**Product**
A corded, tracked robot that cleans private swimming pools.

**Who and why**
Owners of family pools want the floor, walls and waterline cleaned without brushing or vacuuming by hand. One adult carries the robot, lowers it in and empties it.

**Cleaning**
- Pools up to 10 × 5 m and 2.5 m deep
- One cycle is two hours; every surface is scrubbed at least twice on average
- Turns on the spot, so that corners are reached
- Filters at least 12 m³/h when clean, down to 50 microns
- Takes in leaves and grit up to 8 mm thick; holds at least 3 litres
- Debris stays inside when the robot is lifted out

**Handling**
- At most 8.5 kg without its cord
- Fits a locker 450 × 450 mm and 420 mm high
- Sinks unaided and settles upright
- Lifting point carries 120 N, the robot still half full of water
- Emptied from above without tools; wearing parts changed with a screwdriver

**Must work with**
- Our poolside supply: 22 V DC, 6 A at most, with timer and stop button; the robot draws about 100 W in normal running
- Our floating cord: two cores, 7 mm, with a moulded-on 10 mm sleeve; its plug and nut are 28 mm across and can't be taken off

**Environment and safety**
- Chlorinated or salt water, and sun on the poolside
- IP68 at 2.5 m
- Cord anchorage holds 100 N, as in IEC 60335-1
- No opening wider than 8 mm leads a finger to moving pump parts

**Business**
- 30,000 a year
- Factory cost at most €130, without supply and floating cord
- Processes and suppliers are open

**Design reasoning**

## What the pool asks

Floor and walls make 50 + 75 = 125 m². Two passes in 120 minutes with a brush 0.30 m wide need 125 × 2 / 120 / 0.30 = 6.9 m/min. At 2.5 m the water presses with 25 kPa. The other load cases are a 120 N lift, a 100 N cord pull and a jammed track.

## Layout

| Question | Chosen | Alternative | Why it loses |
|---|---|---|---|
| Steering | a gearmotor for each track | one motor for both | both tracks keep one speed, so no turn on the spot |
| Front drive | by the track belts | a motor at each roller | two more motors and seals, against the cost aim |
| Brush rollers | each split into a 231 mm tube and a 70 mm drum | one tube across | it would lock the two tracks together |
| Pump | axial, jet upward | outlet at the side | the jet would not press the tracks down |
| Filter | basket lifted out through the deck | bag under the floor | a dripping 7 kg robot must be turned over |

Each part of a roller is turned by the wheel on its own side. Both run on one stainless axle, so the brushes steer with the tracks.

## Getting torque past a brush

The brushes reach 54 mm from the roller axis and a gearmotor is 18 mm in radius. The shaft must therefore lie more than 72 mm away, plus walls. A 17-tooth pinion meshing directly with a 30-tooth gear at module 2 gives only 47 mm. A 22-tooth idler stretches this to 52 + 39 = 91 mm.

- **Speed:** 80 rpm at 24 V is 73 rpm at 22 V, and 41 rpm at the roller. On the belt's 40.1 mm pitch radius that is 10.4 m/min.
- **Torque:** 1.2 N m × 30/17, less a third for wet gears and bushes, gives 1.4 N m a side. Climbing with 3.4 N of weight in water takes 3.4 × 0.040 = 0.14 N m for both sides. The surplus is for cord, brushes and grit.
- **Jam:** the current limit of 1.1 A allows 1.8 N m at the pinion, or 1.8 / 0.017 = 106 N on a tooth. The idler's post takes twice that. At its root, 5.8 mm from the load, the ABS sees 212 × 5.8 / 92 = 13 MPa.

The pinion runs in its own plain bearing. A loose cross-pin coupling lets the motor shaft turn it without carrying tooth force.

A slotted set screw in the shaft's end locks the plain cross pin; a pressed-in pin would have to be driven out before the shaft seal could be changed. In a jam each end of the pin takes 1.8 / (2 × 0.00565) = 159 N, 1.65 mm outside the shaft, and the 3 mm steel sees 159 × 1.65 / 2.65 = 99 MPa.

## Water path and grip

Water enters a 130 × 20 mm throat, lifts a soft flap and passes the basket's felt liner, or the fine mesh in its top screen. It crosses the clean side to the impeller.

The impeller turns at 2,750 rpm and takes 0.19 N m, which is 55 W from a 60 W motor. Its blades advance about 40 mm a turn through 3,800 mm², which is 25 m³/h without slip. The target needs half of that.

Through 2,350 mm² of open grille, 12 m³/h leaves at 1.4 m/s and pushes back with 3.33 kg/s × 1.42 m/s = 4.7 N. On a wall this must hold 3.4 N, so without help from suction the tracks and brushes together need a friction coefficient of 0.7. That is the tightest margin in the design.

Two foam floats of 0.64 litres each sit high, above the gearmotors. They bring the weight in water to an estimated 0.35 kg and keep the robot upright.

## One dry block

All three motors and the board share one case. This needs one O-ring, three shaft seals and one cord gland; separate housings would repeat rings and glands. The 3 mm ring in a 2.35 mm groove is squeezed by 22 %. Depth presses the lid on with about 25,300 mm² × 0.0245 MPa = 620 N.

The motors are screwed down inside, so no mounting screw crosses the wet wall. Brushed motors without encoders serve the cost aim.

## Handle and cord

An upright handle stands 419 mm high, which leaves nothing in a 420 mm locker. It therefore pivots from 96° down to 42°, held by squeezed O-rings. With 120 N in the middle, the hollow bar sees about 5 MPa.

The cord's sleeve ends in a bead behind a clamped bed. 100 N on its 98 mm² shoulder is 1 MPa. The plug and nut pass a 31 mm hatch.

## Pieces at 30,000 a year

This volume pays for moulds. The cost aim keeps ASA for pieces that lie in the sun and black ABS for the rest of the body.

| Pieces | Material | Process and what it asks |
|---|---|---|
| Top shell, pump cover, grille, handle halves, side covers | ASA | moulded; halves welded |
| Chassis, side supports, tubes, drums | ABS | moulded; slides for the chassis flanks |
| Lid | PC | moulded, drawn square to the deck |
| Motor case and lid, hubs, impeller, clamp, basket handles | PP-GF30 | moulded; sealing face free of partings |
| Basket, screen, inlet | PP | moulded; slides for the basket's windows |
| Wheels, gears, bushes, guides | acetal | moulded; hardly swells in water |
| Belts | TPU | moulded as they lie |
| Brushes, flaps | TPE | moulded; brush jaws open radially |
| Floats | foam | steamed in a mould |
| Roller axles | stainless 316 | sawn, cross-drilled to flood and drain |
| Gearmotor brackets | zinc | die-cast; dry |
| Pump strap | galvanised steel | stamped; dry |
| Meshes, fine pad | fabric, felt | die-cut; pad folded hot |
| Control board | FR4 | etched, populated |

Motors, seals, plain bearings, gland, plugs and A4 screws are bought.

## Leads

A loop of cord in the body lets the top be laid beside the chassis. Supply, pump and drive leads have three kinds of plug, so a swap between kinds shows at once.

## Assembly and service

1. Build and close the motor block, then screw it into the chassis.
2. Push brushes onto tubes and drums; snap in the hubs.
3. Screw on the right support, insert rollers and axles, then screw on the left support.
4. Fit gears, guides, belts, wheels and covers.
5. Build the top with handle, cord, pump cover and floats; screw it down.
6. Drop in the basket, spring in its handles and pin the lid.

A brush change takes off the side that drives it: two cover, two wheel and four support screws.

A drive's shaft seal is changed with the pinions drawn and the motor block lifted out: undo the set screw, push out the cross pin and prise out the seal.

## Check against the brief

| Target | Verdict |
|---|---|
| Two passes in a cycle | met on area: 10.4 m/min gives 3.0, before time lost in turns |
| Turn on the spot; walls and waterline | to be tested; grip is the risk: if friction stays under 0.7, the jet must be strengthened or the weight in water cut |
| 12 m³/h, 50 microns | to be tested, once the 2.5 mm holes named below are covered with the fine mesh |
| 8 mm debris | clearance met between the side supports: 10.8 mm under the shut drain flap; how far the inlet flap lifts is to be tested |
| 3 litres | met: about 179 × 105 × 204 mm = 3.8 litres |
| Debris stays in | to be tested |
| 8.5 kg | estimated 7 kg; to be weighed |
| Locker | met: about 400 × 402 × 380 mm, handle back |
| Floating cord | met in size: a bed for its 10 mm sleeve, and 31 mm for the 28 mm plug and nut; whether the sleeve can have the 15 mm bead that takes the pull must be asked of the buyer |
| Sinks upright | to be tested |
| 120 N lift | missed where the pull forces the handle against its stops; otherwise to be tested; the bar is lightly stressed |
| 100 N cord | to be tested; the bead is lightly stressed |
| No-tool emptying | met: lid and screen open by tabs, at about 25 N and 4 N, and the basket lifts out by its handles |
| Screwdriver service | met for brushes, belts and the drives' shaft seals, whose cross pins are locked by set screws; also for the pump's seal, with the top and the impeller's one screw off |
| 100 W | estimated 3.1 + 2 × 0.7 = 4.5 A, 99 W; to be measured |
| 6 A | met once the pump runs, even if both tracks jam: 3.1 + 2 × 1.1 = 5.3 A; a limit of 1.5 A for each drive would make 6.1 A. The lower limit leaves room for a pump that draws more than estimated, and costs about 27 % of the jam torque. Not shown for a starting or blocked pump: its switch on the board must hold it under 6 − 2.2 = 3.8 A |
| IP68; chlorine, salt and sun | to be tested |
| Finger openings | met at the grille, 5.7 mm; missed at the inlet vanes, whose gaps are 9 mm at the outer ends, under the blade tips, and narrow to under 7 mm only further in. 24 vanes must take the place of the 20, which leaves about 7.5 mm |
| €130 | not costed; served by two drive motors, one dry block, brushed motors and limited ASA; all pieces and the assembly must be priced before release |

Trade-offs I accept:
- The fins stand 11.6 mm proud of the tracks and must bend before the tracks bear.
- The pump cover traps about 60 cm³ of air.
- The 2.5 mm holes in the handle pockets and the chassis's screw towers let a little water past the filter. Because of the 50 microns I accept them only once the fine mesh covers them.
- The lid's hook catches by only 0.7 mm.

One weakness I don't accept: a handle forced beyond its stops strains its legs and the pump cover, and the robot hangs from these. Legs, stops and cover must be strengthened, and tested, for the 120 N pulling square to the handle, 120 × 0.13 = 16 N m; this will add some weight.

Still to be worked out are the legs' walls, the area of the stops and the cover's hold on the trunnions. The model below lacks this change, and it holds up the release, because the robot could fall on someone.

design.py (build123d, millimetres) builds the pieces and their assembly, and ends with product, the parts list, where each made piece names the folder of its shop programs. Its other words: bodies: what moves as one, the first standing still; joins: how the copies of a body hold; joints: a tree, each at 0 in the pose drawn; after: joints that move first; holds_by: the pair that keeps a setting, or hand, or load; stops: copies that meet at the end of a range; couples: gears, screws, belts and cables; rolls: how it runs on the floor; cables: drawn only; order: each copy with the way it comes from, and how far; show: about six seconds of the product at work; comes_out: pulls right out; along: threaded on before the wire is fixed; limbs: a latch, tab or flap that bends as part of its piece; yearly: how many are made in a year; spec: the ratings, loads, sizes and flows of such a product; drives: what moves each axis. Part 1 of 3:

FILE: design.py
"""Tracked pool cleaning robot: corded, 22 V, one pump motor and a gearmotor for each track. The front (-y) is the end away from the handle."""

import math
from functools import cache

from build123d import *


UP, DOWN = (0, 0, 1), (0, 0, -1)
SIDES = (1, -1)
DRAFT = 0.6  # bosses, ribs and bores
WALL_DRAFT = 1
LAND = 2.5  # the straight part of a moulded press fit
WALL = 3  # chassis, top shell and motor case
SKIN = 2.5  # covers and lid
WALL_COVE, SKIN_COVE, BOSS_COVE, RIB_COVE = 1.5, 1.2, 1, 0.6  # inside corners: half the wall, and less at the roots of bosses and ribs
SHUT_OFF = 3.5  # the lean of windows and notches in which the mould's halves shut on each other
GATE_ROOM = 0.6  # left over a gate's vestige where another piece seats or runs

# Tapping screws, A4 stainless: diameter, length, pilot hole, clearance hole, boss
BIG = dict(d=4.2, length=16, pilot=3.3, clear=4.6, boss=9)
MID = dict(d=3.5, length=13, pilot=2.8, clear=3.9, boss=7.4)
SMALL = dict(d=2.9, length=9.5, pilot=2.3, clear=3.2, boss=6.2)

# Rollers and brushes. About 1.5 N a roller bends the fins (55 Shore A) until the tracks bear; they are drawn straight, with z = 0 at their tips
AXLE_Y = 145
BRUSH_R = 54
AXLE_Z = BRUSH_R
TUBE_D, TUBE_BORE, TUBE_X = 64, 60, 151
TUBE_RIB_W, TUBE_RIB_H, TUBE_RIBS = 3, 1.2, 4
KEY_W, KEY_L = 8, 8
TUBE_GATE = 8  # its width; a groove in the brush clears it
SLEEVE, SLEEVE_GRIP = 2.6, 0.3  # the brushes are stretched onto their tubes
CENTRE_BRUSH_X, END_BRUSH_L = 80, 70
FRONT_ROWS, REAR_ROWS = 18, 22
FIN_ROOT, FIN_TIP, FIN_SLIT, FIN_SLANT = 0.95, 0.65, 2, 22
HUB_SKIRT, HUB_FLANGE_D, HUB_FLANGE = 16, 68, 2.5
HUB_BARB, HUB_BARB_W, HUB_BARB_Z = 0.5, 6, 11
JOURNAL_D, JOURNAL_X, HEX, HUB_END_X = 26, 166.4, 21, 194.5
BUSH_D, BUSH_FLANGE_D, BUSH_FLANGE, BUSH_END_X, WET_PLAY = 31, 37, 1.5, 166, 0.3
BUSH_SEAT_X, BUSH_BEAD, BUSH_SLIT = 164.2, 0.4, 3.4

# Steering. Each track has its own gearmotor, and the robot turns on the spot when they run against each other.
# Each roller is a long tube and a short drum on one axle, each turned by its own side's wheel, so that the brushes help to steer
TUBE_L, TUBE_WEB, DRUM_WEB, WEB_COLLAR = TUBE_X + CENTRE_BRUSH_X, 150, 58, 8  # the webs that run on the axle, from the outer end
TUBE_LIP = (1, 1.2, 24)  # height, width and length of the two lips that keep the brushes on
AXLE_D, AXLE_WALL, AXLE_X = 20, 1, 163.4
AXLE_VENT_D, AXLE_VENT_X = 5, 125  # the cross holes that the axle floods and drains through

# Tracks
BELT_X, BELT_W, BELT_TOOTH_W = 173, 26.5, 18
TRACK_R, BELT_BACK_R, BELT_PITCH_R, BELT_INNER_R, BELT_TIP_R = 42.5, 41.6, 40.1, 38.6, 34.3
BELT_TOOTH_ROOT, BELT_TOOTH_TIP, TREAD_W, BELT_TIGHT = 3.4, 2.2, 5, 0.4
WHEEL_TEETH, WHEEL_X, WHEEL_FACE_X, WHEEL_FLUTES = 30, 173, 201, 36
WHEEL_GATE_R = BELT_INNER_R - GATE_ROOM
GUIDE_R, GUIDE_X, GUIDE_W = 13, 174, 20.5
APEX = (49, 125)
LOW_GUIDE_Z = AXLE_Z - BELT_TIP_R + GUIDE_R
LOW_GUIDES = [(-58, LOW_GUIDE_Z), (0, LOW_GUIDE_Z)]
GUIDES = [APEX, *LOW_GUIDES]
POST_D, POST_BASE_D, GUIDE_FLANGE_R = 10, 16, 16
SUPPORT_X, SUPPORT_RIM_X, SUPPORT_R, SUPPORT_WALL = 155.5, 172, 38.5, 2.8
SUPPORT_LIFT = 2.5  # its outline stands this much above the axles, which leaves 6.4 under it when the tracks bear
SUPPORT_SCREWS, SUPPORT_SEAT_X = [(-72, 78), (-28, 52), (25, 110), (72, 50)], 167.5
COVER_X, COVER_R, COVER_GAP = 200, 37, 2
DIMPLE_D, DIMPLE_FLOOR_D, DIMPLE = 30, 22, 2.5
POST_END_X = COVER_X - SKIN - DIMPLE
COVER_SCREW = (0, 75)
COVER_RIBS, COVER_RIB_Y = (58, 88), 92
NOTCH = [(45, 8), (61, 30), (92, 30), (102, 8)]

# Wet spur gears in each side support, 30:17
MODULE, BACKLASH, GEAR_X, GEAR_W = 2, 0.2, 160, 11
ROLLER_TEETH, IDLER_TEETH, PINION_TEETH, TRAIN_ANGLE = 30, 22, 17, 149
PINION_HUB_D, PINION_HUB_X, COUPLING_PLAY = 15, 130.5, 0.6
PINION_BUSH, PINION_BOSS_D = (15, 17, 17, 23, 1), 22  # a flanged plain bearing: bore, outside, length, flange and its thickness
IDLER_SLEEVE, IDLER_HUB_D = (10, 12, 12), 17  # bore, outside, length
KEEPER_WEB = 1.5  # across the bore of the idler's keeper
CROSS_PIN_D, CROSS_PIN_L, CROSS_PIN_X = 3, 14, 134.5
PIN_SCREW_D, PIN_SCREW_L = 3, 3  # in the end of the gearmotor's shaft, down to the cross pin

# Body. A line is three (y, z) points and the radius at the middle one; a plan is half width, nose, tail, and how square its front and rear corners are.
WAIST_LINE = ((-188, 137), (43, 198), (190, 193), 150)
DECK_LINE = ((-161, 230.5), (53, 290.5), (167.5, 252.5), 155)
STEP_LINE = ((-150, 110), (51, 165), (167, 106), 40)
HEM_Z = 104
GATE_PAD = (16, 2.2)
HEM_PLAN = (161, -177.5, 172, 5.5, 5)
WAIST_PLAN = (169, -188, 190, 5.5, 4.5)
DECK_PLAN = (144, -161, 167.5, 5.2, 4.5)
DECK_EDGE_R = 4
FLOOR_Z, FLOOR_X, ARCH_R = 24, 152.6, 57.5
INTAKE_Y, INTAKE_W, INTAKE_L, THROAT_Z, LEAD_IN = -28, 130, 20, 38, 1.4
RAMP_X, RAMP_Y, RAMP_Z, RAMP_LEAD = 70, (-50, -10), 72, 8  # the ribs that lead the basket's foot to the intake
DRAIN_Y, DRAIN_SLOT, DRAIN_PITCH, DRAIN_SLOTS = 58, (26, 18), 32, 5
DRAIN_PEG_Y, PEG_D, PEG_PITCH, PEGS = 36, 3, 36, 4
SHELL_SCREWS = [(s * x, y) for s in SIDES for x, y in ((45, -140.5), (112, 143))]  # from above: under the lid, and behind the handle
SHELL_SEAT, WELL_D, VENT_D, NICHE_W = 6, 16, 2.5, 14
CHASSIS_RIB_Y, CHASSIS_RIB_X, RIB = (-95, -35, 20, 105), (-45, 45), 1.8

# Floats, over the motors. The robot weighs about 0.35 kg in water, evenly on both rollers, and sinks upright
FLOAT_X, FLOAT_LEAN, FLOAT_Y, FLOAT_L, FLOAT_Z = (76, 148), 14, 76, 100, (152, 256)  # its outer face leans in with the shell
FLOAT_PEG_X, FLOAT_PEG_PITCH, FLOAT_PEG_Z, FLOAT_PEG_D, FOAM_GRIP = 121, 72, 232, 10, 0.35
FLOAT_PEG_Y = [FLOAT_Y + s * FLOAT_PEG_PITCH / 2 for s in SIDES]

# Lid
LID_FOOT_PLAN = (133, -150, 157, 5.2, 4.5)
LID_TOP_PLAN = (128, -143, 151, 5.2, 4.5)
LID_H, LID_EDGE_R, LID_END_Y, LID_OPEN = 15, 4, 54, 137.5
FIELD_X, FIELD_RAMP, FIELD_V, FIELD_DEPTH = 86, 5, (-72, -40), 2  # the sunk field between the lid's side bands: it fades out at the front
HINGE_Y, HINGE_Z, HINGE_X, KNUCKLE_R, KNUCKLE_L, HINGE_LUG = 60, 297, 92, 5.5, 13, 4
HINGE_PIN_D, HINGE_PIN_L, HINGE_PIN_GRIP = 4, 16, 2.5
DAM_Y = 52.8
TAB_X, TAB_V, OVAL, OVAL_V = 58, -111, (44, 14, 1.5), -94
CATCH_V, CATCH_W, CATCH_T, BARB, BARB_W, CATCH_BEND = -91.5, 18, 2, 0.8, 16, 5

# Handle, in its own plane from the pivot; HANDLE_ANGLE is above level
PIVOT_Y, PIVOT_Z, HANDLE_ANGLE, HANDLE_LOW, HANDLE_HIGH = 85, 272, 63, 42, 96
HANDLE_OUTER = [(129, -9), (129, 92), (113, 147)]
HANDLE_INNER = [(114, -9), (114, 88), (104, 118)]
HANDLE_T, HANDLE_EDGE_R, HANDLE_WALL, HANDLE_VENTS = 24, 6, 2.2, (-84, -28, 28, 84)
HANDLE_DRAIN_D, HANDLE_DRAIN_Y = 4, 24
HANDLE_PEGS = (42, 98)
HANDLE_RIB, HANDLE_RIB_GAP, HANDLE_STOP_RIBS = 1.4, 1.5, (11, 16)  # in each leg, behind the places where it meets the pocket's two rims
TRUNNION_D, TRUNNION_X, FRICTION_X, FRICTION_RING = 15, 98, 103, (12, 2)
POCKET_R, POCKET_FLANK = 13.3, 47

# Pump cover, outlet and impeller
PUMP_Y, OUTLET_D, OUTLET_Z = 114, 77, 295
HOOD_X, HOOD_FRONT, HOOD_REAR, HOOD_R = 111, 69, 159, 38
HOOD_LINE = ((40, 294), (95, 294), (159, 273), 40)
HOOD_SCREWS = [(s * x, y) for s in SIDES for x, y in ((86, PIVOT_Y), (84, 132))]
HOOD_SEAT = 4
DUCT_BORE, DUCT_Z, LEDGE_BORE, LEDGE_Z, GRILLE_Z = 72, 245, 69, 277, 289
GRILLE_BAR, GRILLE_PITCH, GRILLE_CLIPS, GRILLE_CLIP_T, GRILLE_CLIP_W, GRILLE_BARB = 1.8, 7.5, 4, 1.3, 7.5, 0.5
IMPELLER_D, IMPELLER_Z, IMPELLER_H, IMPELLER_HUB_D, BLADES = 68, 247, 21, 15, 3
BLADE_SECTIONS = [(5, 4.4, 4.8, 3.2), (35, 25, 4.6, 1.8)]  # radius, half chord, half rise, thickness
CORD_X, CORD_Z, CORD_D, RELIEF_NECK, RELIEF_D, RELIEF_FLANGE = -58, 262.5, 7, 10, 13, 15
CLAMP_Y, CLAMP_W, CLAMP_Z, CLAMP_T, CLAMP_PITCH, CLAMP_BITE = 138, 12, 264.7, 3, 21, 0.6
CORD_HATCH = 31  # the cord's plug and nut pass through it
CLAMP_SCREWS = [(CORD_X + s * CLAMP_PITCH / 2, CLAMP_Y) for s in SIDES]

# Motor block
CASE_OUTLINE, CASE_R = [(122, 32), (122, 100), (36, 155)], 12
CASE_FLOOR_Z, CASE_Z, CASE_ARCH_R = 75, 136, 62
FLANGE_W, FLANGE_T, CASE_LID_T = 11, 4.5, 3.5
CASE_SCREWS = [(s * x, y) for s in SIDES for x, y in ((25, 25), (75, 25), (123.5, 30.5), (129, 96), (88, 130), (28, 162))]
CASE_EARS, EAR_W, EAR_CUP = [(s * x, y) for s in SIDES for x, y in ((139, 45), (66, 156))], 13, 2.5
DOME = (54, 37, 73, 153)  # over the board's plugs: half width, front, rear, top
GASKET_D, GROOVE_W, GROOVE_H, GASKET_OFFSET = 3, 3.7, 2.35, 0.3
SHAFT_D, SHAFT_FLAT, PILOT_L = 8, 7, 2
SEAL_D, SEAL_W, SEAL_BOSS_D = 19, 7, 25  # shaft seal 8 x 19 x 7, DIN 3760
# Both kinds of motor are screwed down inside the case; only their shafts pass through its wall
GEARMOTOR_X, GEARMOTOR_D, GEARBOX_L, GEARMOTOR_L, GEARMOTOR_SHAFT = 111, 36, 40, 97, 28
GEARMOTOR_PILOT, GEARMOTOR_PCD, GEARMOTOR_SEAL = 22, 28, 11  # the usual flange of 36 mm planetary gearboxes, 4 x M3; the seal's seat, from the face
BRACKET_T, BRACKET_NOSE, BRACKET_EAR, BRACKET_SCREW = 4, 16, (19.5, 28.5, 12, 3), (23.5, 6.5)  # ear: from and to across, length, thickness
PUMP_Z, PUMP_D, PUMP_L, PUMP_PILOT, PUMP_PITCH = 220, 63, 95, 25, 25  # 2 x M4 in its rear face
TOWER_ROOF = (2.2, 6.2)  # under and over, from the motor's face
BRACE_X, BRACE_T, BRACE_END_Y, BRACE_Z = 20, 2.6, 86, 190  # the two gussets from the dome to the tower
STRAP_X, STRAP_W, STRAP_T = 42, 20, 2.5
VANES, VANE_R = 20, (27, 35)
GLAND_AT, GLAND_THREAD = (-62, 84), 16  # M16 x 1.5
WASHER_D, WASHER_T, WASHER_SEAT = 20, 1.2, 1
BOARD_AT, BOARD_L, BOARD_W, BOARD_T = (0, 66, 121), 118, 58, 1.6
BOARD_HOLES = [(x, y) for x in (-54, 54) for y in (-25, 25)] + [(0, -25)]
SOCKETS = {"J1": (-14, -19), "J2": (14, -19), "J3": (38, -19), "J4": (-38, -19)}  # supply, pump, right and left drive
PUMP_HEADER = dict(pins=2, pitch=3.96, hole=1.7, pin=1.14, tail=3.7, high=16.5)
SUPPLY_HEADER = {**PUMP_HEADER, "pins": 3}
DRIVE_HEADER = dict(pins=2, pitch=2.5, hole=1, pin=0.64, tail=3.4, high=9.8)
HEADERS = {"J1": SUPPLY_HEADER, "J2": PUMP_HEADER, "J3": DRIVE_HEADER, "J4": DRIVE_HEADER}

# Filter basket; v runs up the deck and w stands square to it
BASKET_Y, BASKET_WALL, BASKET_R = -50, 2.2, 12
BASKET_FLOOR = (40, 92, -72, 13)  # z, half width, front, rear
BASKET_TOP = (280, 97, -127, 19.5)
COLLAR = (101.5, -123, 23.7, 16)  # half width, front, rear, corner
RIM = (110, -133.5, 39.5, 26)
RIM_T, LEDGE_W = 2.5, -3.5
WINDOW_Z, WINDOW_BAR = 62, 8
MESH_T, MESH_R, MESH_INSET = 0.5, 2, 5.5
PAD_T, PAD_R, PAD_SEAM = 2, 8, (4, 0.3)  # the fine pad: thickness, inner radius of its folds, and its seam's place and width
FIN_X, FIN_Y, FIN_W = 81, (-99, 3), (-15, -42)  # the fins that centre the basket in the deck: full size down to the first w, gone at the second
SCREEN_X, SCREEN_FRONT, SCREEN_REAR, SCREEN_R = 98, -71.5, 73, 14
SCREEN_HINGE_V, SCREEN_HINGE_W, SCREEN_KNUCKLE_R, SCREEN_HINGE_X = 79, 6.2, 3.5, 70
SCREEN_PIN_D, SCREEN_PIN_L, SCREEN_OPEN = 3, 12, 147.5
SCREEN_PANE, SCREEN_RIB, SCREEN_RIB_W = (53, 58), 2, 9.7  # the ribs reach to just under the lid
LATCH_W, LATCH_T, LATCH_GAP, LATCH_TOP, LATCH_BEND, LATCH_TAB_X = 14, 1.4, 1.2, 11, 5, 20
BAIL_V, BAIL_W, BAIL_X, BAIL_REACH, BAIL_BAR, BAIL_GRIP, BAIL_T = (-2.5, 9.5), 6.2, 106, 84, 6.5, 9.5, 5
BAIL_PEG_D, BAIL_FLATS, BAIL_EYE_R, BAIL_OVER = 5, 3, 3.5, 155.5
BASKET_LUG_X, LOCK_X, LUG_T, LUG_R = 108, 112.5, 3, 5
INLET_W, INLET_L, INLET_Z, INLET_FOOT_Z, INLET_CLIP_X, INLET_CLIP_W = 168, 54, 54, 33, 76, 12
INLET_PEG_Y, FLAP_T, FLAP_HINGE = 21, 1.6, 0.8
INLET_LEAF_T = 3  # the inlet flap's leaf spans the mouth under a basket full of water


def slope(degrees):
    return math.tan(math.radians(degrees))


def polar(r, degrees, about=(0, 0)):
    return about[0] + r * math.cos(math.radians(degrees)), about[1] + r * math.sin(math.radians(degrees))


def level(line, y):
    """The height of a line at y."""
    (y0, z0), (y1, z1), (y2, z2), r = line
    a, b = math.atan2(z1 - z0, y1 - y0), math.atan2(z2 - z1, y2 - y1)
    t = r * math.tan((a - b) / 2)
    if not y1 - t * math.cos(a) < y < y1 + t * math.cos(b):
        return z1 + (y - y1) * math.tan(a if y < y1 else b)
    cy, cz = y1 - t * math.cos(a) + r * math.sin(a), z1 - t * math.sin(a) - r * math.cos(a)
    return cz + math.sqrt(r * r - (y - cy) ** 2)


IDLER = polar(MODULE * (ROLLER_TEETH + IDLER_TEETH) / 2, TRAIN_ANGLE, (AXLE_Y, AXLE_Z))
PINION = polar(MODULE * (IDLER_TEETH + PINION_TEETH) / 2, TRAIN_ANGLE, IDLER)
TILT = math.degrees(math.atan2(DECK_LINE[1][1] - DECK_LINE[0][1], DECK_LINE[1][0] - DECK_LINE[0][0]))
DECK = Pos(0, BASKET_Y, level(DECK_LINE, BASKET_Y)) * Rot(TILT, 0, 0)  # the frame of x, v and w
GEARMOTOR_SCREWS = [polar(GEARMOTOR_PCD / 2, 45 + 90 * k) for k in range(4)]
PUMP_SCREWS = [(s * PUMP_PITCH / 2, 0) for s in SIDES]
PEG_X = [PEG_PITCH * (k - (PEGS - 1) / 2) for k in range(PEGS)]


def on_deck(x, v, w):
    return tuple((DECK * Pos(x, v, w)).position)


def off_deck(x, y, z):
    return tuple((DECK.inverse() * Pos(x, y, z)).position)


LID_TAIL_V = off_deck(0, HINGE_Y, HINGE_Z)[1] + KNUCKLE_R
LID_TOP_W = LID_H * math.cos(math.radians(TILT))


# ---- Features that many pieces share


def cone(at, way, d, length, draft=DRAFT):
    """A boss or a core pin, d across at its foot, that narrows along its way."""
    plane = Plane(at, z_dir=way)
    return Solid.make_cone(d / 2, d / 2 - length * slope(draft), length, plane) if draft else Solid.make_cylinder(d / 2, length, plane)


def rod(at, way, d, length):
    return cone(at, way, d, length, 0)


def landed(at, way, d, length, draft=WALL_DRAFT):
    """For a press fit: straight for a short land, and drafted from there on."""
    lean = (length - LAND) * slope(draft)
    return Plane(at, z_dir=way).location * turned((0, 0), (d / 2, 0), (d / 2, LAND), (d / 2 - lean, length), (0, length))


def brick(xs, ys, zs):
    return Solid.make_box(*(abs(b - a) for a, b in (xs, ys, zs)), Plane((min(xs), min(ys), min(zs))))


def between(*sections):
    """A straight loft through rectangles (z, x0, x1, y0, y1, corner radius)."""
    with BuildPart() as part:
        for z, x0, x1, y0, y1, r in sections:
            with BuildSketch(Plane(((x0 + x1) / 2, (y0 + y1) / 2, z))):
                RectangleRounded(x1 - x0, y1 - y0, r) if r else Rectangle(x1 - x0, y1 - y0)
        loft(ruled=True)
    return part.part


def pad(xs, ys, zs, r=0, draft=DRAFT):
    """A rib, pad or pocket that has these sizes at the first z and narrows toward the second."""
    lean, (x0, x1), (y0, y1) = abs(zs[1] - zs[0]) * slope(draft), sorted(xs), sorted(ys)
    return between((zs[0], x0, x1, y0, y1, r), (zs[1], x0 + lean, x1 - lean, y0 + lean, y1 - lean, r and r - lean))


def around(middle, size):
    return middle - size / 2, middle + size / 2


def across(points, xs):
    """A polygon of (y, z) points, drawn out along x."""
    with BuildPart() as part:
        with BuildSketch(Plane.YZ.offset(min(xs))):
            Polygon(*points, align=None)
        extrude(amount=abs(xs[1] - xs[0]), dir=(1, 0, 0))
    return part.part


def turned(*points):
    """A polygon of (r, z) points, revolved about z."""
    with BuildPart() as part:
        with BuildSketch(Plane.XZ):
            Polygon(*points, align=None)
        revolve(axis=Axis.Z)
    return part.part


def hexagon(flats, zs, draft=DRAFT):
    with BuildPart() as part:
        with BuildSketch(Plane.XY.offset(zs[0])):
            RegularPolygon(flats / 2, 6, major_radius=False)
        with BuildSketch(Plane.XY.offset(zs[1])):
            RegularPolygon(flats / 2 - abs(zs[1] - zs[0]) * slope(draft), 6, major_radius=False)
        loft(ruled=True)
    return part.part


def trough(y, z, r, xs, angles=(89, 91), reach=60):
    """A round seat along x whose two flanks run out at these angles from +y."""
    low, high = angles
    a, b = polar(r, low - 90, (y, z)), polar(r, high + 90, (y, z))
    with BuildPart() as part:
        with BuildSketch(Plane.YZ.offset(min(xs))):
            with BuildLine():
                ThreePointArc(a, polar(r, (low + high) / 2 + 180, (y, z)), b)
                Polyline(b, polar(reach, high, b), polar(reach, low, a), a)
            make_face()
        extrude(amount=abs(xs[1] - xs[0]), dir=(1, 0, 0))
    return part.part


def lug(x, y, z, r, thick, foot):
    """An upright ear about an axis along x, with draft on all sides, down to the height foot."""
    with BuildPart() as part:
        add(trough(y, z, r, around(x, 2 * thick), (269, 271)))
        add(pad(around(x, thick), around(y, 4 * r), (foot, z + r + 1)), mode=Mode.INTERSECT)
    return part.part


def sharp_edges(shape, inside=True):
    """The edges along which two faces meet in an inside corner, or else in an outside one."""
    sides = {}
    for face in shape.faces():
        for edge in face.edges():
            sides.setdefault(edge, []).append((face.normal_at(edge @ 0.5), edge % 0.5))
    turns = {edge: pair[0][0].cross(pair[1][0]).dot(pair[0][1]) for edge, pair in sides.items() if len(pair) == 2}
    return ShapeList(edge for edge, turn in turns.items() if (-turn if inside else turn) > 0.5)


def roots(part):
    """The inside corners that a builder's last feature has made."""
    new = part.edges(Select.LAST)
    return ShapeList(edge for edge in sharp_edges(part.part) if edge in new)


def rounded(body, r, keep=None):
    """A body or a pocket with its outside edges rounded, but for those at the level keep."""
    with BuildPart() as part:
        add(body)
        fillet([edge for edge in sharp_edges(part.part, False) if keep is None or abs((edge @ 0.5).Z - keep) > 0.01], r)
    return part.part


# ---- The body's skin


@cache
def under(line, lift=0):
    """All that lies below a line."""
    with BuildPart() as part:
        with BuildSketch(Plane.YZ) as profile:
            Polygon((-300, -100), (300, -100), (300, level(line, 300) + lift), (line[1][0], line[1][1] + lift), (-300, level(line, -300) + lift), align=None)
            fillet(profile.vertices().sort_by(Axis.X)[2], line[3])
        extrude(amount=300, both=True)
    return part.part


def under_slope(w):
    """All that lies below the plane w above the straight part of the deck."""
    return DECK * brick((-300, 300), (-400, 400), (-500, w))


def ring(plan, line, inset=0, lift=0, count=48):
    """Points round a plan, each at the height of a line or at one level."""
    half, nose, tail, front, rear = plan
    points = []
    for k in range(count):
        v, u = polar(1, 360 * k / count)
        n = rear if v > 0 else front
        r = (abs(u) ** n + abs(v) ** n) ** (-1 / n)
        y = (nose + tail) / 2 + r * v * ((tail - nose) / 2 - inset)
        points.append(Vector(r * u * (half - inset), y, (level(line, y) if isinstance(line, tuple) else line) + lift))
    return points


def ruled(lower, upper, *heights, step=4):
    """The solid whose straight flanks pass through two rings, between two heights."""
    cuts = []
    for z in heights:
        c = [p + (q - p) * ((z - p.Z) / (q.Z - p.Z)) for p, q in zip(lower, upper)] * 2
        way = lambda k: ((c[k + 1] - c[k - 1]) * 8 - c[k + 2] + c[k - 2]) / 12
        cuts.append(Wire([Edge.make_spline(c[k : k + step + 1], [way(k), way(k + step)], parameters=list(range(step + 1)), scale=False) for k in range(step // 2, len(lower), step)]))
    return Solid.make_loft(cuts, ruled=True)


def crowned(flanks, top, r):
    """Flanks cut off by a top, with the edge between them rounded."""
    with BuildPart() as part:
        add(flanks)
        add(top, mode=Mode.INTERSECT)
        if r:
            crown = [f for f in part.faces() if f.normal_at().Z > 0.9]
            fillet([e for f in crown for e in f.edges() if sum(e in g.edges() for g in crown) == 1], r)
    return part.part


@cache
def shell_body(inset=0):
    flanks = ruled(ring(WAIST_PLAN, WAIST_LINE, inset), ring(DECK_PLAN, DECK_LINE, inset), 125 - inset, 292)
    return crowned(flanks, under(DECK_LINE, -inset), max(DECK_EDGE_R - inset, 0))


@cache
def lid_body(inset=0):
    flanks = ruled(ring(LID_FOOT_PLAN, DECK_LINE, inset), ring(LID_TOP_PLAN, DECK_LINE, inset, LID_H), 226 - inset, 302)
    return crowned(flanks, under(DECK_LINE, LID_H - inset), LID_EDGE_R - inset)


def side_wall(z):
    return FLOOR_X + (z - FLOOR_Z) * slope(WALL_DRAFT)


@cache
def chassis_body(inset=0):
    """The flared band, the tub between the rollers, the recesses for the tracks and the arches over the brushes."""
    low, high = FLOOR_Z + inset, 210
    with BuildPart() as part:
        add(ruled(ring(HEM_PLAN, HEM_Z, inset), ring(WAIST_PLAN, WAIST_LINE, inset), 95, 203 + inset))
        add(brick((-side_wall(HEM_Z) + inset - 0.5, side_wall(HEM_Z) - inset + 0.5), (-108, 108), (low, 98)))
        with BuildSketch(Plane.XZ):
            for s in SIDES:
                Polygon(*[(s * x, z) for x, z in ((side_wall(0) - inset, 0), (220, 0), (220, high), (side_wall(high) - inset, high))][::s], align=None)
        recesses = extrude(amount=250, both=True, mode=Mode.PRIVATE)
        add(recesses & under(STEP_LINE, inset * 1.1), mode=Mode.SUBTRACT)
        for s in SIDES:
            add(trough(s * AXLE_Y, AXLE_Z, ARCH_R + inset, (-200, 200), (267, 273)), mode=Mode.SUBTRACT)
    return part.part


# ---- Chassis, top shell, lid, pump cover and handle


def shell_seat_z(y):
    return level(DECK_LINE, y) - SHELL_SEAT


def towers():
    """The tops of the four hollow towers whose bosses carry the top shell."""
    return [(x, y, shell_seat_z(y) - WALL - BIG["length"]) for x, y in SHELL_SCREWS]


def niche(side, grow=0):
    """A fold in the side wall, which carries a front ear of the motor block."""
    x, y = CASE_EARS[0]
    top = CASE_Z - FLANGE_T - BIG["length"] - SKIN + grow
    return pad((side * (x - 5 - grow), side * (FLOOR_X + 8)), around(y, NICHE_W + 2 * grow), (top, FLOOR_Z - 1), 2 + grow, -WALL_DRAFT)


def throat(grow):
    """The intake's bore, flared toward the floor."""
    flare = (THROAT_Z - FLOOR_Z) * slope(8)
    return between(*[(z, *around(0, INTAKE_W + 2 * (grow + f)), *around(INTAKE_Y, INTAKE_L + 2 * (grow + f)), 4 + grow) for z, f in ((FLOOR_Z, flare), (THROAT_Z, 0))])


def basket_ramps():
    """Eight ribs on the floor catch the basket's foot RAMP_LEAD aside, and have it within 1.5 of its place when the inlet meets the throat."""
    z, half, front, rear = BASKET_FLOOR
    floor, near = FLOOR_Z + WALL / 2, z + 8

    def ramp(gap, lead):
        outline = [(gap - 0.3, floor), (gap, near), (gap + lead, RAMP_Z), (gap + lead + 2, RAMP_Z), (gap + lead + 3, floor)]
        return across(outline, (-3, 3)) & pad(around(0, RIB + 0.5), (-5, 25), (floor, RAMP_Z))

    ribs = [Pos(s * half, y) * Rot(0, 0, -90 * s) * ramp(0.7, RAMP_LEAD) for s in SIDES for y in RAMP_Y]
    ribs += [Pos(s * RAMP_X, rear) * ramp(0.7, RAMP_LEAD) for s in SIDES]
    return ribs + [Pos(s * RAMP_X, front) * Rot(0, 0, 180) * ramp(2.2, RAMP_LEAD + 3) for s in SIDES]


def pinion_hole(side):
    """It takes the side support's boss, and so sets the support in line with the gearmotor."""
    return cone((side * (FLOOR_X - 3), *PINION), (side, 0, 0), PINION_BOSS_D + 0.2, 6, -WALL_DRAFT)


@cache
def make_chassis():
    ear_z = CASE_Z - FLANGE_T
    with BuildPart() as room:
        add(chassis_body(WALL))
        add([cone(at, DOWN, WELL_D + 2 * SKIN, at[2] - FLOOR_Z, -WALL_DRAFT) for at in towers()] + [niche(s, SKIN) for s in SIDES] + [throat(SKIN)], mode=Mode.SUBTRACT)
        fillet(sharp_edges(room.part, False).filter_by_position(Axis.Z, FLOOR_Z, WAIST_LINE[1][1]), WALL_COVE)
    with BuildPart() as inside:
        for x, y in CASE_EARS:
            add(cone((x, y, ear_z), DOWN, BIG["boss"], BIG["length"] + 4, -WALL_DRAFT))
        add(basket_ramps())
        for s in SIDES:  # ribs that stiffen the band
            for y in CHASSIS_RIB_Y:
                top = level(WAIST_LINE, y) - 2
                add(pad((s * 157, s * 180), around(y, RIB + 0.5), (level(STEP_LINE, y), top)))
            for x in CHASSIS_RIB_X:
                add(pad(around(x, RIB + (1.2 if s > 0 else 0.5)), (s * 169, s * 200), (HEM_Z - 4, level(WAIST_LINE, s * 185) - 2)))
        add(chassis_body(WALL / 2), mode=Mode.INTERSECT)
    with BuildPart() as fingers:  # the ribs' ends rise into the top shell and locate it
        for s in SIDES:
            for y in CHASSIS_RIB_Y:
                add(pad((s * 157.5, s * 180), around(y, RIB - 0.2), (level(WAIST_LINE, y) - 4, level(WAIST_LINE, y) + 5)))
        add(shell_body(WALL + 0.3), mode=Mode.INTERSECT)
    with BuildPart() as part:
        add(chassis_body())
        fillet(sharp_edges(part.part), WALL_COVE)
        add(under(WAIST_LINE), mode=Mode.INTERSECT)
        add(room.part, mode=Mode.SUBTRACT)
        add([inside.part, fingers.part])
        chamfer([f for f in part.faces().filter_by(Axis.Z) if abs(f.center().Z - THROAT_Z) < 0.01][0].edges(), LEAD_IN)
        add([cone(at, DOWN, WELL_D + 2 * SKIN, at[2] - level(WAIST_LINE, at[1]) + 5, -WALL_DRAFT) for at in towers()])
        add([cone(at, UP, BIG["boss"] + 0.3, BIG["length"]) for at in towers()])
        fillet(roots(part), SKIN_COVE)
        add([cone((s * SUPPORT_SEAT_X, y, z), (-s, 0, 0), BIG["boss"], SUPPORT_SEAT_X - side_wall(z) + 1, -WALL_DRAFT) for s in SIDES for y, z in SUPPORT_SCREWS])
        fillet(roots(part), SKIN_COVE)
        holes = [throat(0), *(pinion_hole(s) for s in SIDES)]
        holes += [rounded(cone((x, y, z - WALL), DOWN, WELL_D, z, -WALL_DRAFT), SKIN_COVE) for x, y, z in towers()] + [rounded(niche(s), SKIN_COVE, FLOOR_Z - 1) for s in SIDES]
        holes += [rod((x, y, z + 1), UP, BIG["pilot"], BIG["length"]) for x, y, z in towers()]
        holes += [rod((x, y + WELL_D / 2 - VENT_D / 2 - 0.3, z), DOWN, VENT_D, WALL + SKIN_COVE + 0.5) for x, y, z in towers()]  # no air stays in the towers
        holes += [rod((x, y, ear_z), DOWN, BIG["pilot"], BIG["length"] - 1) for x, y in CASE_EARS]
        holes += [rod((s * SUPPORT_SEAT_X, y, z), (-s, 0, 0), BIG["pilot"], BIG["length"] - 1.8) for s in SIDES for y, z in SUPPORT_SCREWS]
        holes += [pad(around(DRAIN_PITCH * (k - (DRAIN_SLOTS - 1) / 2), DRAIN_SLOT[0]), around(DRAIN_Y, DRAIN_SLOT[1]), (FLOOR_Z - 1, FLOOR_Z + WALL + 1), 3, 2) for k in range(DRAIN_SLOTS)]
        holes += [rod((x, DRAIN_PEG_Y, FLOOR_Z - 1), UP, PEG_D + 0.1, WALL + 2) for x in PEG_X]
        add(holes, mode=Mode.SUBTRACT)
    return part.part


def handle_pocket(side, grow=0):
    """The room for a leg and its trunnion. The rear flank stops the handle laid back, the front rim stops it upright."""
    leg = side * (HANDLE_INNER[0][0] - 1 - grow), side * (HANDLE_OUTER[0][0] + 1 + grow)
    seat = side * (TRUNNION_X - 0.5 - grow), side * HANDLE_INNER[0][0]
    with BuildPart() as part:
        add(trough(PIVOT_Y, PIVOT_Z, POCKET_R + grow, leg, (POCKET_FLANK, 91)))
        add(trough(PIVOT_Y, PIVOT_Z, TRUNNION_D / 2 + 0.15 + grow, seat))
        add(pad((seat[0], leg[1]), around(PIVOT_Y + 20, 140), (PIVOT_Z + 14, PIVOT_Z - 30), 0, WALL_DRAFT), mode=Mode.INTERSECT)
    return part.part


def keyhole(side, v, length=2 * LUG_T):
    """A basket handle's peg passes the slot only while the handle is upright."""
    with BuildPart() as part:
        add(rod(on_deck(side * (LOCK_X - LUG_T), v, BAIL_W), (side, 0, 0), BAIL_PEG_D + 0.4, length))
        _, y, z = on_deck(0, v, BAIL_W)
        half = BAIL_FLATS / 2 + 0.35
        flank = [(half, 0), (half, 3), (half + 1.4, LUG_R + 0.5), (half + 1.4, 2 * LUG_R)]  # its mouth is flared
        add(across([(y + s * u, z + h) for s in SIDES for u, h in flank[::s]], (side * (LOCK_X - LUG_T), side * (LOCK_X - LUG_T + length))))
    return part.part


def bail_lugs(x):
    """Two ears, one for each basket handle."""
    with BuildPart() as part:
        for v in BAIL_V:
            _, y, z = on_deck(0, v, BAIL_W)
            add(lug(x, y, z, LUG_R, LUG_T, z - 10))
        add(under_slope(-0.5), mode=Mode.SUBTRACT)
    return part.part


def hood_seat_z(y):
    return level(DECK_LINE, y) - HOOD_SEAT


def cord_bed(r, ys):
    """A round bed along y for the cord's relief, open upward."""
    return Pos(CORD_X, 0, 0) * Rot(0, 0, 90) * trough(0, CORD_Z, r, ys, reach=12)


@cache
def make_top_shell():
    bed = CLAMP_Y - CLAMP_W / 2, HOOD_REAR - 8
    with BuildPart() as inside:
        add([cone((x, y, shell_seat_z(y) - WALL), UP, BIG["boss"] + 2 * SKIN, 15, -WALL_DRAFT) for x, y in SHELL_SCREWS])
        for s in SIDES:
            add(handle_pocket(s, SKIN))
            add([landed((s * FLOAT_PEG_X, y, FLOAT_PEG_Z), UP, FLOAT_PEG_D, 60, -DRAFT) for y in FLOAT_PEG_Y])
        add([cone((x, y, hood_seat_z(y) - WALL), UP, MID["boss"] + 0.4 + 2 * SKIN, 15, -WALL_DRAFT) for x, y in HOOD_SCREWS])
        add(cord_bed(RELIEF_NECK / 2 + SKIN, (bed[0] - 1, bed[1] + 1)))
        add(under(DECK_LINE, -WALL / 2), mode=Mode.INTERSECT)
    with BuildPart() as outside:
        deck = level(DECK_LINE, DAM_Y)  # this dam closes the lid's open end, so that the pump draws through the basket only
        add(between(*[(z, -half, half, DAM_Y - SKIN + lean, DAM_Y - lean, 0) for z, half, lean in ((deck - 2, LID_FOOT_PLAN[0] - 2.8, 0), (deck + LID_H - WALL, LID_TOP_PLAN[0] - 2.8, 0.2))]))
        add(pad(around(CORD_X, 2 * RELIEF_NECK), (HOOD_REAR - SKIN + 0.1, HOOD_REAR - 0.1), (CORD_Z - 9, CORD_Z - 3)) & cord_notch(0.2))  # saddle for the cord
        add(rod((CORD_X, HOOD_REAR - 5, CORD_Z), (0, 1, 0), RELIEF_NECK, 10), mode=Mode.SUBTRACT)
    with BuildPart() as part:
        add(shell_body())
        tail, waist = WAIST_LINE[2]
        add(pad(around(0, GATE_PAD[0]), (tail - 2, tail + 0.05), (waist - 1, waist + GATE_PAD[1])))
        add(shell_body(WALL), mode=Mode.SUBTRACT)
        add(under(WAIST_LINE), mode=Mode.SUBTRACT)
        add(inside.part)
        fillet(roots(part), BOSS_COVE)
        add(outside.part)
        fillet([edge for edge in roots(part) if edge.length > LID_TOP_PLAN[0]], SKIN_COVE)
        add([handle_pocket(s) for s in SIDES], mode=Mode.SUBTRACT)
        fillet(roots(part), BOSS_COVE)
        add([bail_lugs(s * LOCK_X) for s in SIDES])
        add([cone((x, y, CLAMP_Z), DOWN, MID["boss"] + 0.2, MID["length"]) for x, y in CLAMP_SCREWS])
        half, front, rear, corner = COLLAR
        holes = [pad(around(0, 2 * half + 1), (front - 0.5, rear + 0.5), (230, 285), corner + 0.5, -DRAFT)]
        holes += [cone((0, PUMP_Y, 250), UP, OUTLET_D + 1, 40, -WALL_DRAFT)]
        holes += [pad(around(x, 44), (RIM[2] + 1, DAM_Y - SKIN - 1.5), (275, 290), 3, -WALL_DRAFT) for x in (-75, -25, 25, 75)]  # water from the top screen
        holes += [pad(around(CORD_X, RELIEF_FLANGE + 1), (bed[1], HOOD_REAR - SKIN - 0.3), (250, 280), 1, -WALL_DRAFT), pad(around(CORD_X, CORD_HATCH), (bed[0] - CORD_HATCH, bed[0]), (250, 280), 4, -DRAFT)]
        holes += [cord_bed(RELIEF_NECK / 2, (bed[0] - 2, bed[1] + 2))] + [rod((x, y, CLAMP_Z), DOWN, MID["pilot"], MID["length"] - 2) for x, y in CLAMP_SCREWS]
        holes += [rod((s * (HANDLE_INNER[0][0] + HANDLE_OUTER[0][0]) / 2, PIVOT_Y - 3, PIVOT_Z), DOWN, VENT_D, POCKET_R + WALL) for s in SIDES]  # the handle's pockets drain
        holes += [catch_slot()]
        holes += [keyhole(s, v) for s in SIDES for v in BAIL_V]
        holes += [cone((x, y, shell_seat_z(y)), UP, BIG["boss"], 12, -WALL_DRAFT) for x, y in SHELL_SCREWS]
        holes += [rod((x, y, shell_seat_z(y) + 1), DOWN, BIG["clear"], 6) for x, y in SHELL_SCREWS]
        holes += [cone((s * FLOAT_PEG_X, y, FLOAT_PEG_Z), UP, FLOAT_PEG_D - 3, level(DECK_LINE, y) - WALL - 0.5 - FLOAT_PEG_Z) for s in SIDES for y in FLOAT_PEG_Y]
        holes += [cone((x, y, hood_seat_z(y)), UP, MID["boss"] + 0.4, 12, -WALL_DRAFT) for x, y in HOOD_SCREWS]
        holes += [rod((x, y, hood_seat_z(y) + 1), DOWN, MID["clear"], 6) for x, y in HOOD_SCREWS]
        add(holes, mode=Mode.SUBTRACT)
    return part.part


@cache
def make_cord_clamp():
    """Screwed down on its two bosses, it squeezes the relief's sleeve into the top shell's bed, behind the sleeve's bead."""
    r, axis = RELIEF_NECK / 2, CORD_Z - CLAMP_Z - CLAMP_BITE
    with BuildPart() as part:
        add(pad(around(0, CLAMP_PITCH + 9), around(0, CLAMP_W), (0, CLAMP_T), 3, WALL_DRAFT))
        add(rod((0, -CLAMP_W, axis), (0, 1, 0), 2 * (r + CLAMP_T), 2 * CLAMP_W) & pad((-20, 20), around(0, CLAMP_W), (0, 10), 0, WALL_DRAFT))
        add([rod((0, -CLAMP_W, axis), (0, 1, 0), 2 * r, 2 * CLAMP_W), *(rod((s * CLAMP_PITCH / 2, 0, 0), UP, MID["clear"], 6) for s in SIDES)], mode=Mode.SUBTRACT)
    return part.part


def catch_slot():
    """The lid's hook passes square to the deck and catches under the slot's front edge."""
    front, rear = on_deck(0, CATCH_V - 0.1, -WALL), on_deck(0, CATCH_V + CATCH_T + 2.6, -WALL)
    return across([on_deck(0, CATCH_V - 0.1, -WALL - 1)[1:], (rear[1], front[2] - 1), (rear[1] + 0.2, front[2] + 8), on_deck(0, CATCH_V - 0.1, 3)[1:]], around(0, CATCH_W + 2))


def lid_corner(side):
    """What is cut from the lid outside each knuckle."""
    return across([(LID_END_Y - 3, HINGE_Z - 24), (200, HINGE_Z - 24), (200, HINGE_Z + 8), (LID_END_Y + 0.5, HINGE_Z + 8)], (side * HINGE_X, side * 160))


def lid_pin_hole(side):
    return rod((side * (HINGE_X - KNUCKLE_L + 2), HINGE_Y, HINGE_Z), (side, 0, 0), HINGE_PIN_D + 0.25, KNUCKLE_L + 4)


def catch_window():
    """Over the barb, for the steel that forms it. It widens to the hook's width under the lid's skin."""
    low, high = -WALL - BARB, LID_H + 3
    lean = (high - low) * slope(SHUT_OFF)
    return between((low, *around(0, BARB_W), CATCH_V - BARB, CATCH_V, 0), (high, *around(0, BARB_W + 2 * lean), CATCH_V - BARB - lean, CATCH_V, 0))


def lid_field(grow=0):
    """The sunk field, in the deck's frame; it runs out over the crown."""
    floor, rise = LID_TOP_W - FIELD_DEPTH - grow, 3 * FIELD_DEPTH
    start, full = FIELD_V
    side = FIELD_X + grow / 3
    return between((floor, -side, side, full, 130, 0), (floor + rise, -side - 3 * FIELD_RAMP, side + 3 * FIELD_RAMP, full - 3 * (full - start), 130, 0))


@cache
def make_lid():
    """Built in the deck's frame, since the hook and the mould's pull stand square to the deck."""
    top = LID_TOP_W
    with BuildPart() as cap:
        add(lid_body())
        add([lid_body(SKIN + 0.1) - DECK * lid_field(SKIN), DECK * lid_field()], mode=Mode.SUBTRACT)
        add([under(DECK_LINE), DECK * brick((-200, 200), (LID_TAIL_V, 300), (-150, 50)), *(lid_corner(s) for s in SIDES)], mode=Mode.SUBTRACT)
        add([rod((s * HINGE_X, HINGE_Y, HINGE_Z), (-s, 0, 0), 2 * KNUCKLE_R, KNUCKLE_L) for s in SIDES])
        add([lid_pin_hole(s) for s in SIDES], mode=Mode.SUBTRACT)
    with BuildPart() as part:
        add(DECK.inverse() * cap.part)
        with BuildSketch(Plane.XY.offset(top - SKIN)) as tab:
            Polygon((-TAB_X - 10, CATCH_V + 2), (-TAB_X + 4, TAB_V), (TAB_X - 4, TAB_V), (TAB_X + 10, CATCH_V + 2), align=None)
            fillet(tab.vertices().group_by(Axis.Y)[0], 14)
        extrude(amount=SKIN)
        fillet([edge for edge in roots(part) if abs((edge @ 0.5).Z - top + SKIN) < 0.01], RIB_COVE)
        add(pad(around(0, OVAL[0]), around(OVAL_V, OVAL[1]), (top - 1, top + OVAL[2]), OVAL[1] / 2 - 0.5, 20))
        add(catch_window(), mode=Mode.SUBTRACT)
        # The barb's back slopes at 45 degrees: about 25 N under the tab lifts the lid
        tip = (CATCH_V + 0.4, -WALL - 4.5)
        hook = [(CATCH_V, top - 1), (CATCH_V, -WALL - BARB), tip, (CATCH_V + CATCH_T - 0.3, tip[1]), (CATCH_V + CATCH_T, top - 1)]
        barb = [(CATCH_V, -WALL), (CATCH_V - BARB, -WALL - BARB), (CATCH_V - BARB, -WALL - BARB - 0.4), tip, (tip[0], -WALL)]
        add([across(hook, around(0, CATCH_W + 2)) & pad(around(0, CATCH_W), around(CATCH_V, 20), (top, -10)), across(barb, around(0, BARB_W))])
        fillet(roots(part).sort_by(SortBy.LENGTH)[-1], BOSS_COVE)
    return part.part


@cache
def hood_body(inset=0):
    with BuildPart() as flanks:
        with BuildSketch(Plane.XY.offset(240 - inset)) as plan:
            with Locations((0, (HOOD_FRONT + HOOD_REAR) / 2)):
                Rectangle(2 * (HOOD_X - inset) + 0.6, HOOD_REAR - HOOD_FRONT - 2 * inset + 0.6)
            fillet(plan.vertices().group_by(Axis.Y)[-1], HOOD_R - inset)
            fillet(plan.vertices().group_by(Axis.Y)[0], 7 - inset)
        extrude(amount=60, taper=WALL_DRAFT)
    return crowned(flanks.part, under(HOOD_LINE, -inset), 3.5 - inset)


def cord_notch(inset=0):
    return Pos(CORD_X, HOOD_REAR, 0) * Rot(0, 0, 90) * trough(0, CORD_Z, RELIEF_NECK / 2 - inset, (-5, 5), (270 - SHUT_OFF, 270 + SHUT_OFF))


def trunnion_notch(side):
    return trough(PIVOT_Y, PIVOT_Z, TRUNNION_D / 2 + 0.15, (side * TRUNNION_X, side * (HOOD_X + 2)), (269, 271))


def hood_pin_hole(side):
    return rod((side * (HINGE_X - 1), HINGE_Y, HINGE_Z), (side, 0, 0), HINGE_PIN_D - 0.08, HINGE_LUG + 4)


@cache
def make_pump_cover():
    r, lean = OUTLET_D / 2, slope(WALL_DRAFT)
    with BuildPart() as part:
        add(hood_body())
        add(hood_body(SKIN), mode=Mode.SUBTRACT)
        for s in SIDES:
            x = s * (HINGE_X + 0.4 + HINGE_LUG / 2)
            add(lug(x, HINGE_Y, HINGE_Z, KNUCKLE_R, HINGE_LUG, 280))
            add(pad(around(x, HINGE_LUG), (HINGE_Y, HOOD_FRONT + 2), (280, HOOD_LINE[0][1] - 2)))
        add(under(DECK_LINE), mode=Mode.SUBTRACT)
        add([pad(around(s * FRICTION_X, 3.8), around(PIVOT_Y, TRUNNION_D + 0.2), (HOOD_LINE[0][1] - 1.5, PIVOT_Z + 4.5)) for s in SIDES])  # these squeeze the handle's friction rings
        fillet(roots(part), RIB_COVE)
        add([cone((x, y, hood_seat_z(y)), UP, MID["boss"], OUTLET_Z - hood_seat_z(y), -DRAFT) & under(HOOD_LINE, -1) for x, y in HOOD_SCREWS])
        fillet(roots(part), BOSS_COVE)
        add(cone((0, PUMP_Y, DUCT_Z), UP, OUTLET_D - 0.8, OUTLET_Z - DUCT_Z, -WALL_DRAFT) & under(HOOD_LINE, -1))
        fillet(roots(part), SKIN_COVE)
        add(Pos(0, PUMP_Y) * turned((0, LEDGE_Z - 10), (r + 0.2, LEDGE_Z - 10), (r - 0.1, OUTLET_Z - 0.3), (r - 0.4, OUTLET_Z), (0, OUTLET_Z)) - under(HOOD_LINE, -1.5))
        fillet(roots(part), RIB_COVE)
        with Locations((0, PUMP_Y, 0)):
            bore, ledge = DUCT_BORE / 2, LEDGE_BORE / 2
            add(turned((0, DUCT_Z), (bore + 0.6, DUCT_Z), (bore, DUCT_Z + 2), (bore - (LEDGE_Z - DUCT_Z) * lean, LEDGE_Z), (ledge, LEDGE_Z), (ledge + 0.1, GRILLE_Z), (bore, GRILLE_Z), (bore + 0.1, OUTLET_Z), (0, OUTLET_Z)), mode=Mode.SUBTRACT)
        holes = [cone((x, y, hood_seat_z(y)), UP, MID["pilot"] + 0.1, level(HOOD_LINE, y) - SKIN - 0.5 - hood_seat_z(y)) for x, y in HOOD_SCREWS]
        holes += [hood_pin_hole(s) for s in SIDES]
        holes += [cord_notch(), *(trunnion_notch(s) for s in SIDES)]
        add(holes, mode=Mode.SUBTRACT)
    return part.part


GRILLE_GATE_R = DUCT_BORE / 2 - GATE_ROOM
GRILLE_FACE, GRILLE_DROP = LEDGE_BORE / 2 - 0.3, LEDGE_Z - GRILLE_Z - 0.1  # the clips' outer radius, and their length to the barb

def clip_taper(xs, width, root):
    """A clip is this wide at its root and narrows toward its barb, and so does the steel that reaches down to the barb."""
    return pad(xs, around(0, width + 20 * slope(SHUT_OFF)), (root + 10, root - 20), 0, SHUT_OFF)


def grille_notch(k):
    """Over each barb: for the steel that forms it, and for the screwdriver that prises the grille off."""
    behind = turned((0, GRILLE_DROP), (GRILLE_FACE, GRILLE_DROP), (GRILLE_FACE - 0.25, 10), (0, 10))
    return Rot(0, 0, 45 + 360 * k / GRILLE_CLIPS) * ((clip_taper((20, 45), GRILLE_CLIP_W, 0) & rod((0, 0, GRILLE_DROP), UP, 100, 30)) - behind)


@cache
def make_grille():
    r, high, face, drop = DUCT_BORE / 2 - 0.2, OUTLET_Z - GRILLE_Z, GRILLE_FACE, GRILLE_DROP
    back, barb = face - GRILLE_CLIP_T, LEDGE_BORE / 2 + GRILLE_BARB
    clip = turned((back - 0.2, 1), (back + 0.1, drop - 3.5), (face - 0.3, drop - 3.5), (barb, drop - 0.5), (barb, drop), (face, drop), (face, 1)) & clip_taper((20, 45), GRILLE_CLIP_W, 0)
    with BuildPart() as part:
        for k in range(-4, 5):
            add(pad((-40, 40), around(k * GRILLE_PITCH, GRILLE_BAR), (0, high), 0, WALL_DRAFT))
        add(pad(around(0, GRILLE_BAR), (-40, 40), (0, high), 0, WALL_DRAFT))
        add(rod((0, 0, 0), UP, 2 * r - 4, high), mode=Mode.INTERSECT)
        add(turned((r - 3.8, 0), (r, 0), (r - 0.1, high), (r - 3.7, high)))
        with PolarLocations(0, GRILLE_CLIPS, 45):
            add(clip)
        add([grille_notch(k) for k in range(GRILLE_CLIPS)], mode=Mode.SUBTRACT)
        add(pad((GRILLE_GATE_R, r + 1), around(0, r), (0, high), 0, -WALL_DRAFT), mode=Mode.SUBTRACT)  # the gate's flat, clear of the collar
    return part.part


def handle_body(inset=0):
    right = HANDLE_OUTER + [(-x, y) for x, y in HANDLE_OUTER[::-1]] + [(-x, y) for x, y in HANDLE_INNER] + HANDLE_INNER[::-1]
    with BuildPart() as part:
        with BuildSketch(Plane.XY.offset(-inset / 10)) as outline:
            Polygon(*right, align=None)
            for y, r in ((HANDLE_OUTER[2][1], 22), (HANDLE_INNER[2][1], 12), (HANDLE_OUTER[1][1], 120), (HANDLE_INNER[1][1], 90), (HANDLE_OUTER[0][1], 7)):
                fillet([v for v in outline.vertices() if abs(v.Y - y) < 0.01], r)
            if inset:
                offset(amount=-inset)
        extrude(amount=HANDLE_T / 2 - inset * 0.9, taper=2)
        fillet(part.faces().sort_by(Axis.Z)[-1].edges(), HANDLE_EDGE_R - inset)
    return part.part


def handle_vents():
    """Air leaves along the bar; water comes and goes at the foot of each leg, and on its inner face."""
    (outer, foot), (inner, _) = HANDLE_OUTER[0], HANDLE_INNER[0]
    holes = [rod((x, HANDLE_OUTER[2][1] - 5, 0), (0, 1, 0), 3, 7) for x in HANDLE_VENTS]
    holes += [rod((s * (inner + outer) / 2, foot - 2, 0), (0, 1, 0), HANDLE_DRAIN_D, 7) for s in SIDES]
    return holes + [rod((s * (inner - 2), HANDLE_DRAIN_Y, 0), (s, 0, 0), HANDLE_DRAIN_D, 7) for s in SIDES]


@cache
def make_handle_half():
    """Both halves are alike: pegs on the right meet sockets on the left."""
    bar, r, bore = (HANDLE_OUTER[2][1] + HANDLE_INNER[2][1]) / 2, TRUNNION_D / 2, FRICTION_RING[0]
    leg = HANDLE_INNER[0][0]
    trunnion = turned((0, TRUNNION_X), (r - 0.6, TRUNNION_X), (r, TRUNNION_X + 0.6), (r, FRICTION_X - 1.45), (bore / 2, FRICTION_X - 1.35), (bore / 2, FRICTION_X + 1.35), (r, FRICTION_X + 1.45), (r, leg + 4), (0, leg + 4))
    with BuildPart() as part:
        add(handle_body())
        add([Rot(0, 90 * s, 0) * trunnion & brick((-150, 150), (-20, 20), (0, 20)) for s in SIDES])
        add(handle_body(HANDLE_WALL), mode=Mode.SUBTRACT)
        add([cone((s * (leg + 6), 0, 0), (-s, 0, 0), TRUNNION_D - 7, leg + 6 - TRUNNION_X - HANDLE_WALL, 0) for s in SIDES], mode=Mode.SUBTRACT)
        ribs = HANDLE_T / 2, HANDLE_RIB_GAP
        add([pad((s * leg, s * HANDLE_OUTER[0][0]), around(y, HANDLE_RIB), ribs) & handle_body(HANDLE_WALL / 2) for s in SIDES for y in HANDLE_STOP_RIBS])
        for x in HANDLE_PEGS:
            add([pad(around(s * x, HANDLE_RIB), around(bar, HANDLE_OUTER[2][1] - HANDLE_INNER[2][1] + 8), ribs) & handle_body(HANDLE_WALL / 2) for s in SIDES])  # water drains past these ribs
            add([cone((s * x, bar, 0), UP, d, HANDLE_T / 2 - 1, -DRAFT) for s, d in zip(SIDES, (4, 6))])
            add(cone((x, bar, 0), DOWN, 2.9, 2.5, 3))
            add(cone((-x, bar, 0), UP, 3, HANDLE_T / 2 - HANDLE_WALL), mode=Mode.SUBTRACT)
        add(handle_vents(), mode=Mode.SUBTRACT)
    return part.part


@cache
def make_float():
    """Pushed onto two pegs, until it bears under the handle's pocket."""
    (inner, outer), (bottom, top) = FLOAT_X, FLOAT_Z
    lean = (top - bottom) * slope(WALL_DRAFT)
    with BuildPart() as part:
        add(between((bottom, inner, outer, *around(0, FLOAT_L), 10), (top, inner + lean, outer - FLOAT_LEAN, *around(0, FLOAT_L - 2 * lean), 10)))
        add([landed((FLOAT_PEG_X, y - FLOAT_Y, FLOAT_PEG_Z), UP, FLOAT_PEG_D - FOAM_GRIP, 60, -DRAFT) for y in FLOAT_PEG_Y], mode=Mode.SUBTRACT)
    return part.part


# ---- Tracks. These pieces are built with the robot's y and z as their x and y, and their z along the rollers.


def track_runs():
    """The belt's three bends, anticlockwise: centre, how much smaller its radii are than on a wheel, and the angles of the wrap."""
    bends = [((AXLE_Y, AXLE_Z), 0), (APEX, BELT_TIP_R - GUIDE_R), ((-AXLE_Y, AXLE_Z), 0)]
    normals = []
    for (a, less_a), (b, less_b) in zip(bends, bends[1:] + bends[:1]):
        normals.append(math.degrees(math.atan2(b[1] - a[1], b[0] - a[0]) - math.acos((less_b - less_a) / math.dist(a, b))))
    return [(c, less, normals[k - 1], normals[k - 1] + (normals[k] - normals[k - 1]) % 360) for k, (c, less) in enumerate(bends)]


def track_outline(r):
    """The face inside the line that runs round the wheels at radius r."""
    runs = track_runs()
    with BuildSketch() as outline:
        with BuildLine():
            for (c, less, start, end), (c2, less2, start2, _) in zip(runs, runs[1:] + runs[:1]):
                CenterArc(c, r - less, start, end - start)
                Line(polar(r - less, end, c), polar(r - less2, start2, c2))
        make_face()
    return outline.sketch


@cache
def belt_teeth():
    """Each tooth's place on the pitch line and the angle of the outward normal there."""
    runs, spans = track_runs(), []
    for (c, less, start, end), (c2, less2, start2, _) in zip(runs, runs[1:] + runs[:1]):
        r = BELT_PITCH_R - less
        a, b = polar(r, end, c), polar(BELT_PITCH_R - less2, start2, c2)
        spans.append((r * math.radians(end - start), lambda f, c=c, r=r, s=start, e=end: (polar(r, s + f * (e - s), c), s + f * (e - s))))
        spans.append((math.dist(a, b), lambda f, a=a, b=b, e=end: (polar(f * math.dist(a, b), e + 90, a), e)))
    length = sum(span for span, _ in spans)
    count, teeth = round(length / (2 * math.pi * BELT_PITCH_R / WHEEL_TEETH)), []
    for k in range(count):
        s = (k + 0.5) * length / count
        for span, place in spans:
            if s < span:
                teeth.append(place(s / span))
                break
            s -= span
    return teeth


def wheel_phase(y):
    """The angle at which a wheel's gap meets the tooth in the middle of its wrap."""
    return min(belt_teeth(), key=lambda tooth: math.dist(tooth[0], (y + math.copysign(BELT_PITCH_R, y), AXLE_Z)))[1] % (360 / WHEEL_TEETH)


@cache
def make_belt():
    places = [Location((*at, 0), angle) for at, angle in belt_teeth()]
    root, tip, back, crest = (r - BELT_PITCH_R for r in (BELT_INNER_R, BELT_TIP_R, BELT_BACK_R, TRACK_R))
    with BuildPart() as part:
        with BuildSketch():
            add(track_outline(BELT_BACK_R))
            with Locations(*places):
                Polygon((back - 0.6, -TREAD_W / 2 - 0.5), (crest - 0.1, -TREAD_W / 2 + 0.4), (crest - 0.1, TREAD_W / 2 - 0.4), (back - 0.6, TREAD_W / 2 + 0.5), align=None)
            add(track_outline(BELT_INNER_R), mode=Mode.SUBTRACT)
        extrude(amount=BELT_W)
        with BuildSketch(Plane.XY.offset((BELT_W - BELT_TOOTH_W) / 2)):
            with Locations(*places):
                Polygon((tip, -BELT_TOOTH_TIP / 2), (root + 0.3, -BELT_TOOTH_ROOT / 2), (root + 0.3, BELT_TOOTH_ROOT / 2), (tip, BELT_TOOTH_TIP / 2), align=None)
        extrude(amount=BELT_TOOTH_W)
    return part.part


def journal_d(x):
    return JOURNAL_D - 2 * (x - TUBE_X - HUB_FLANGE) * slope(DRAFT)
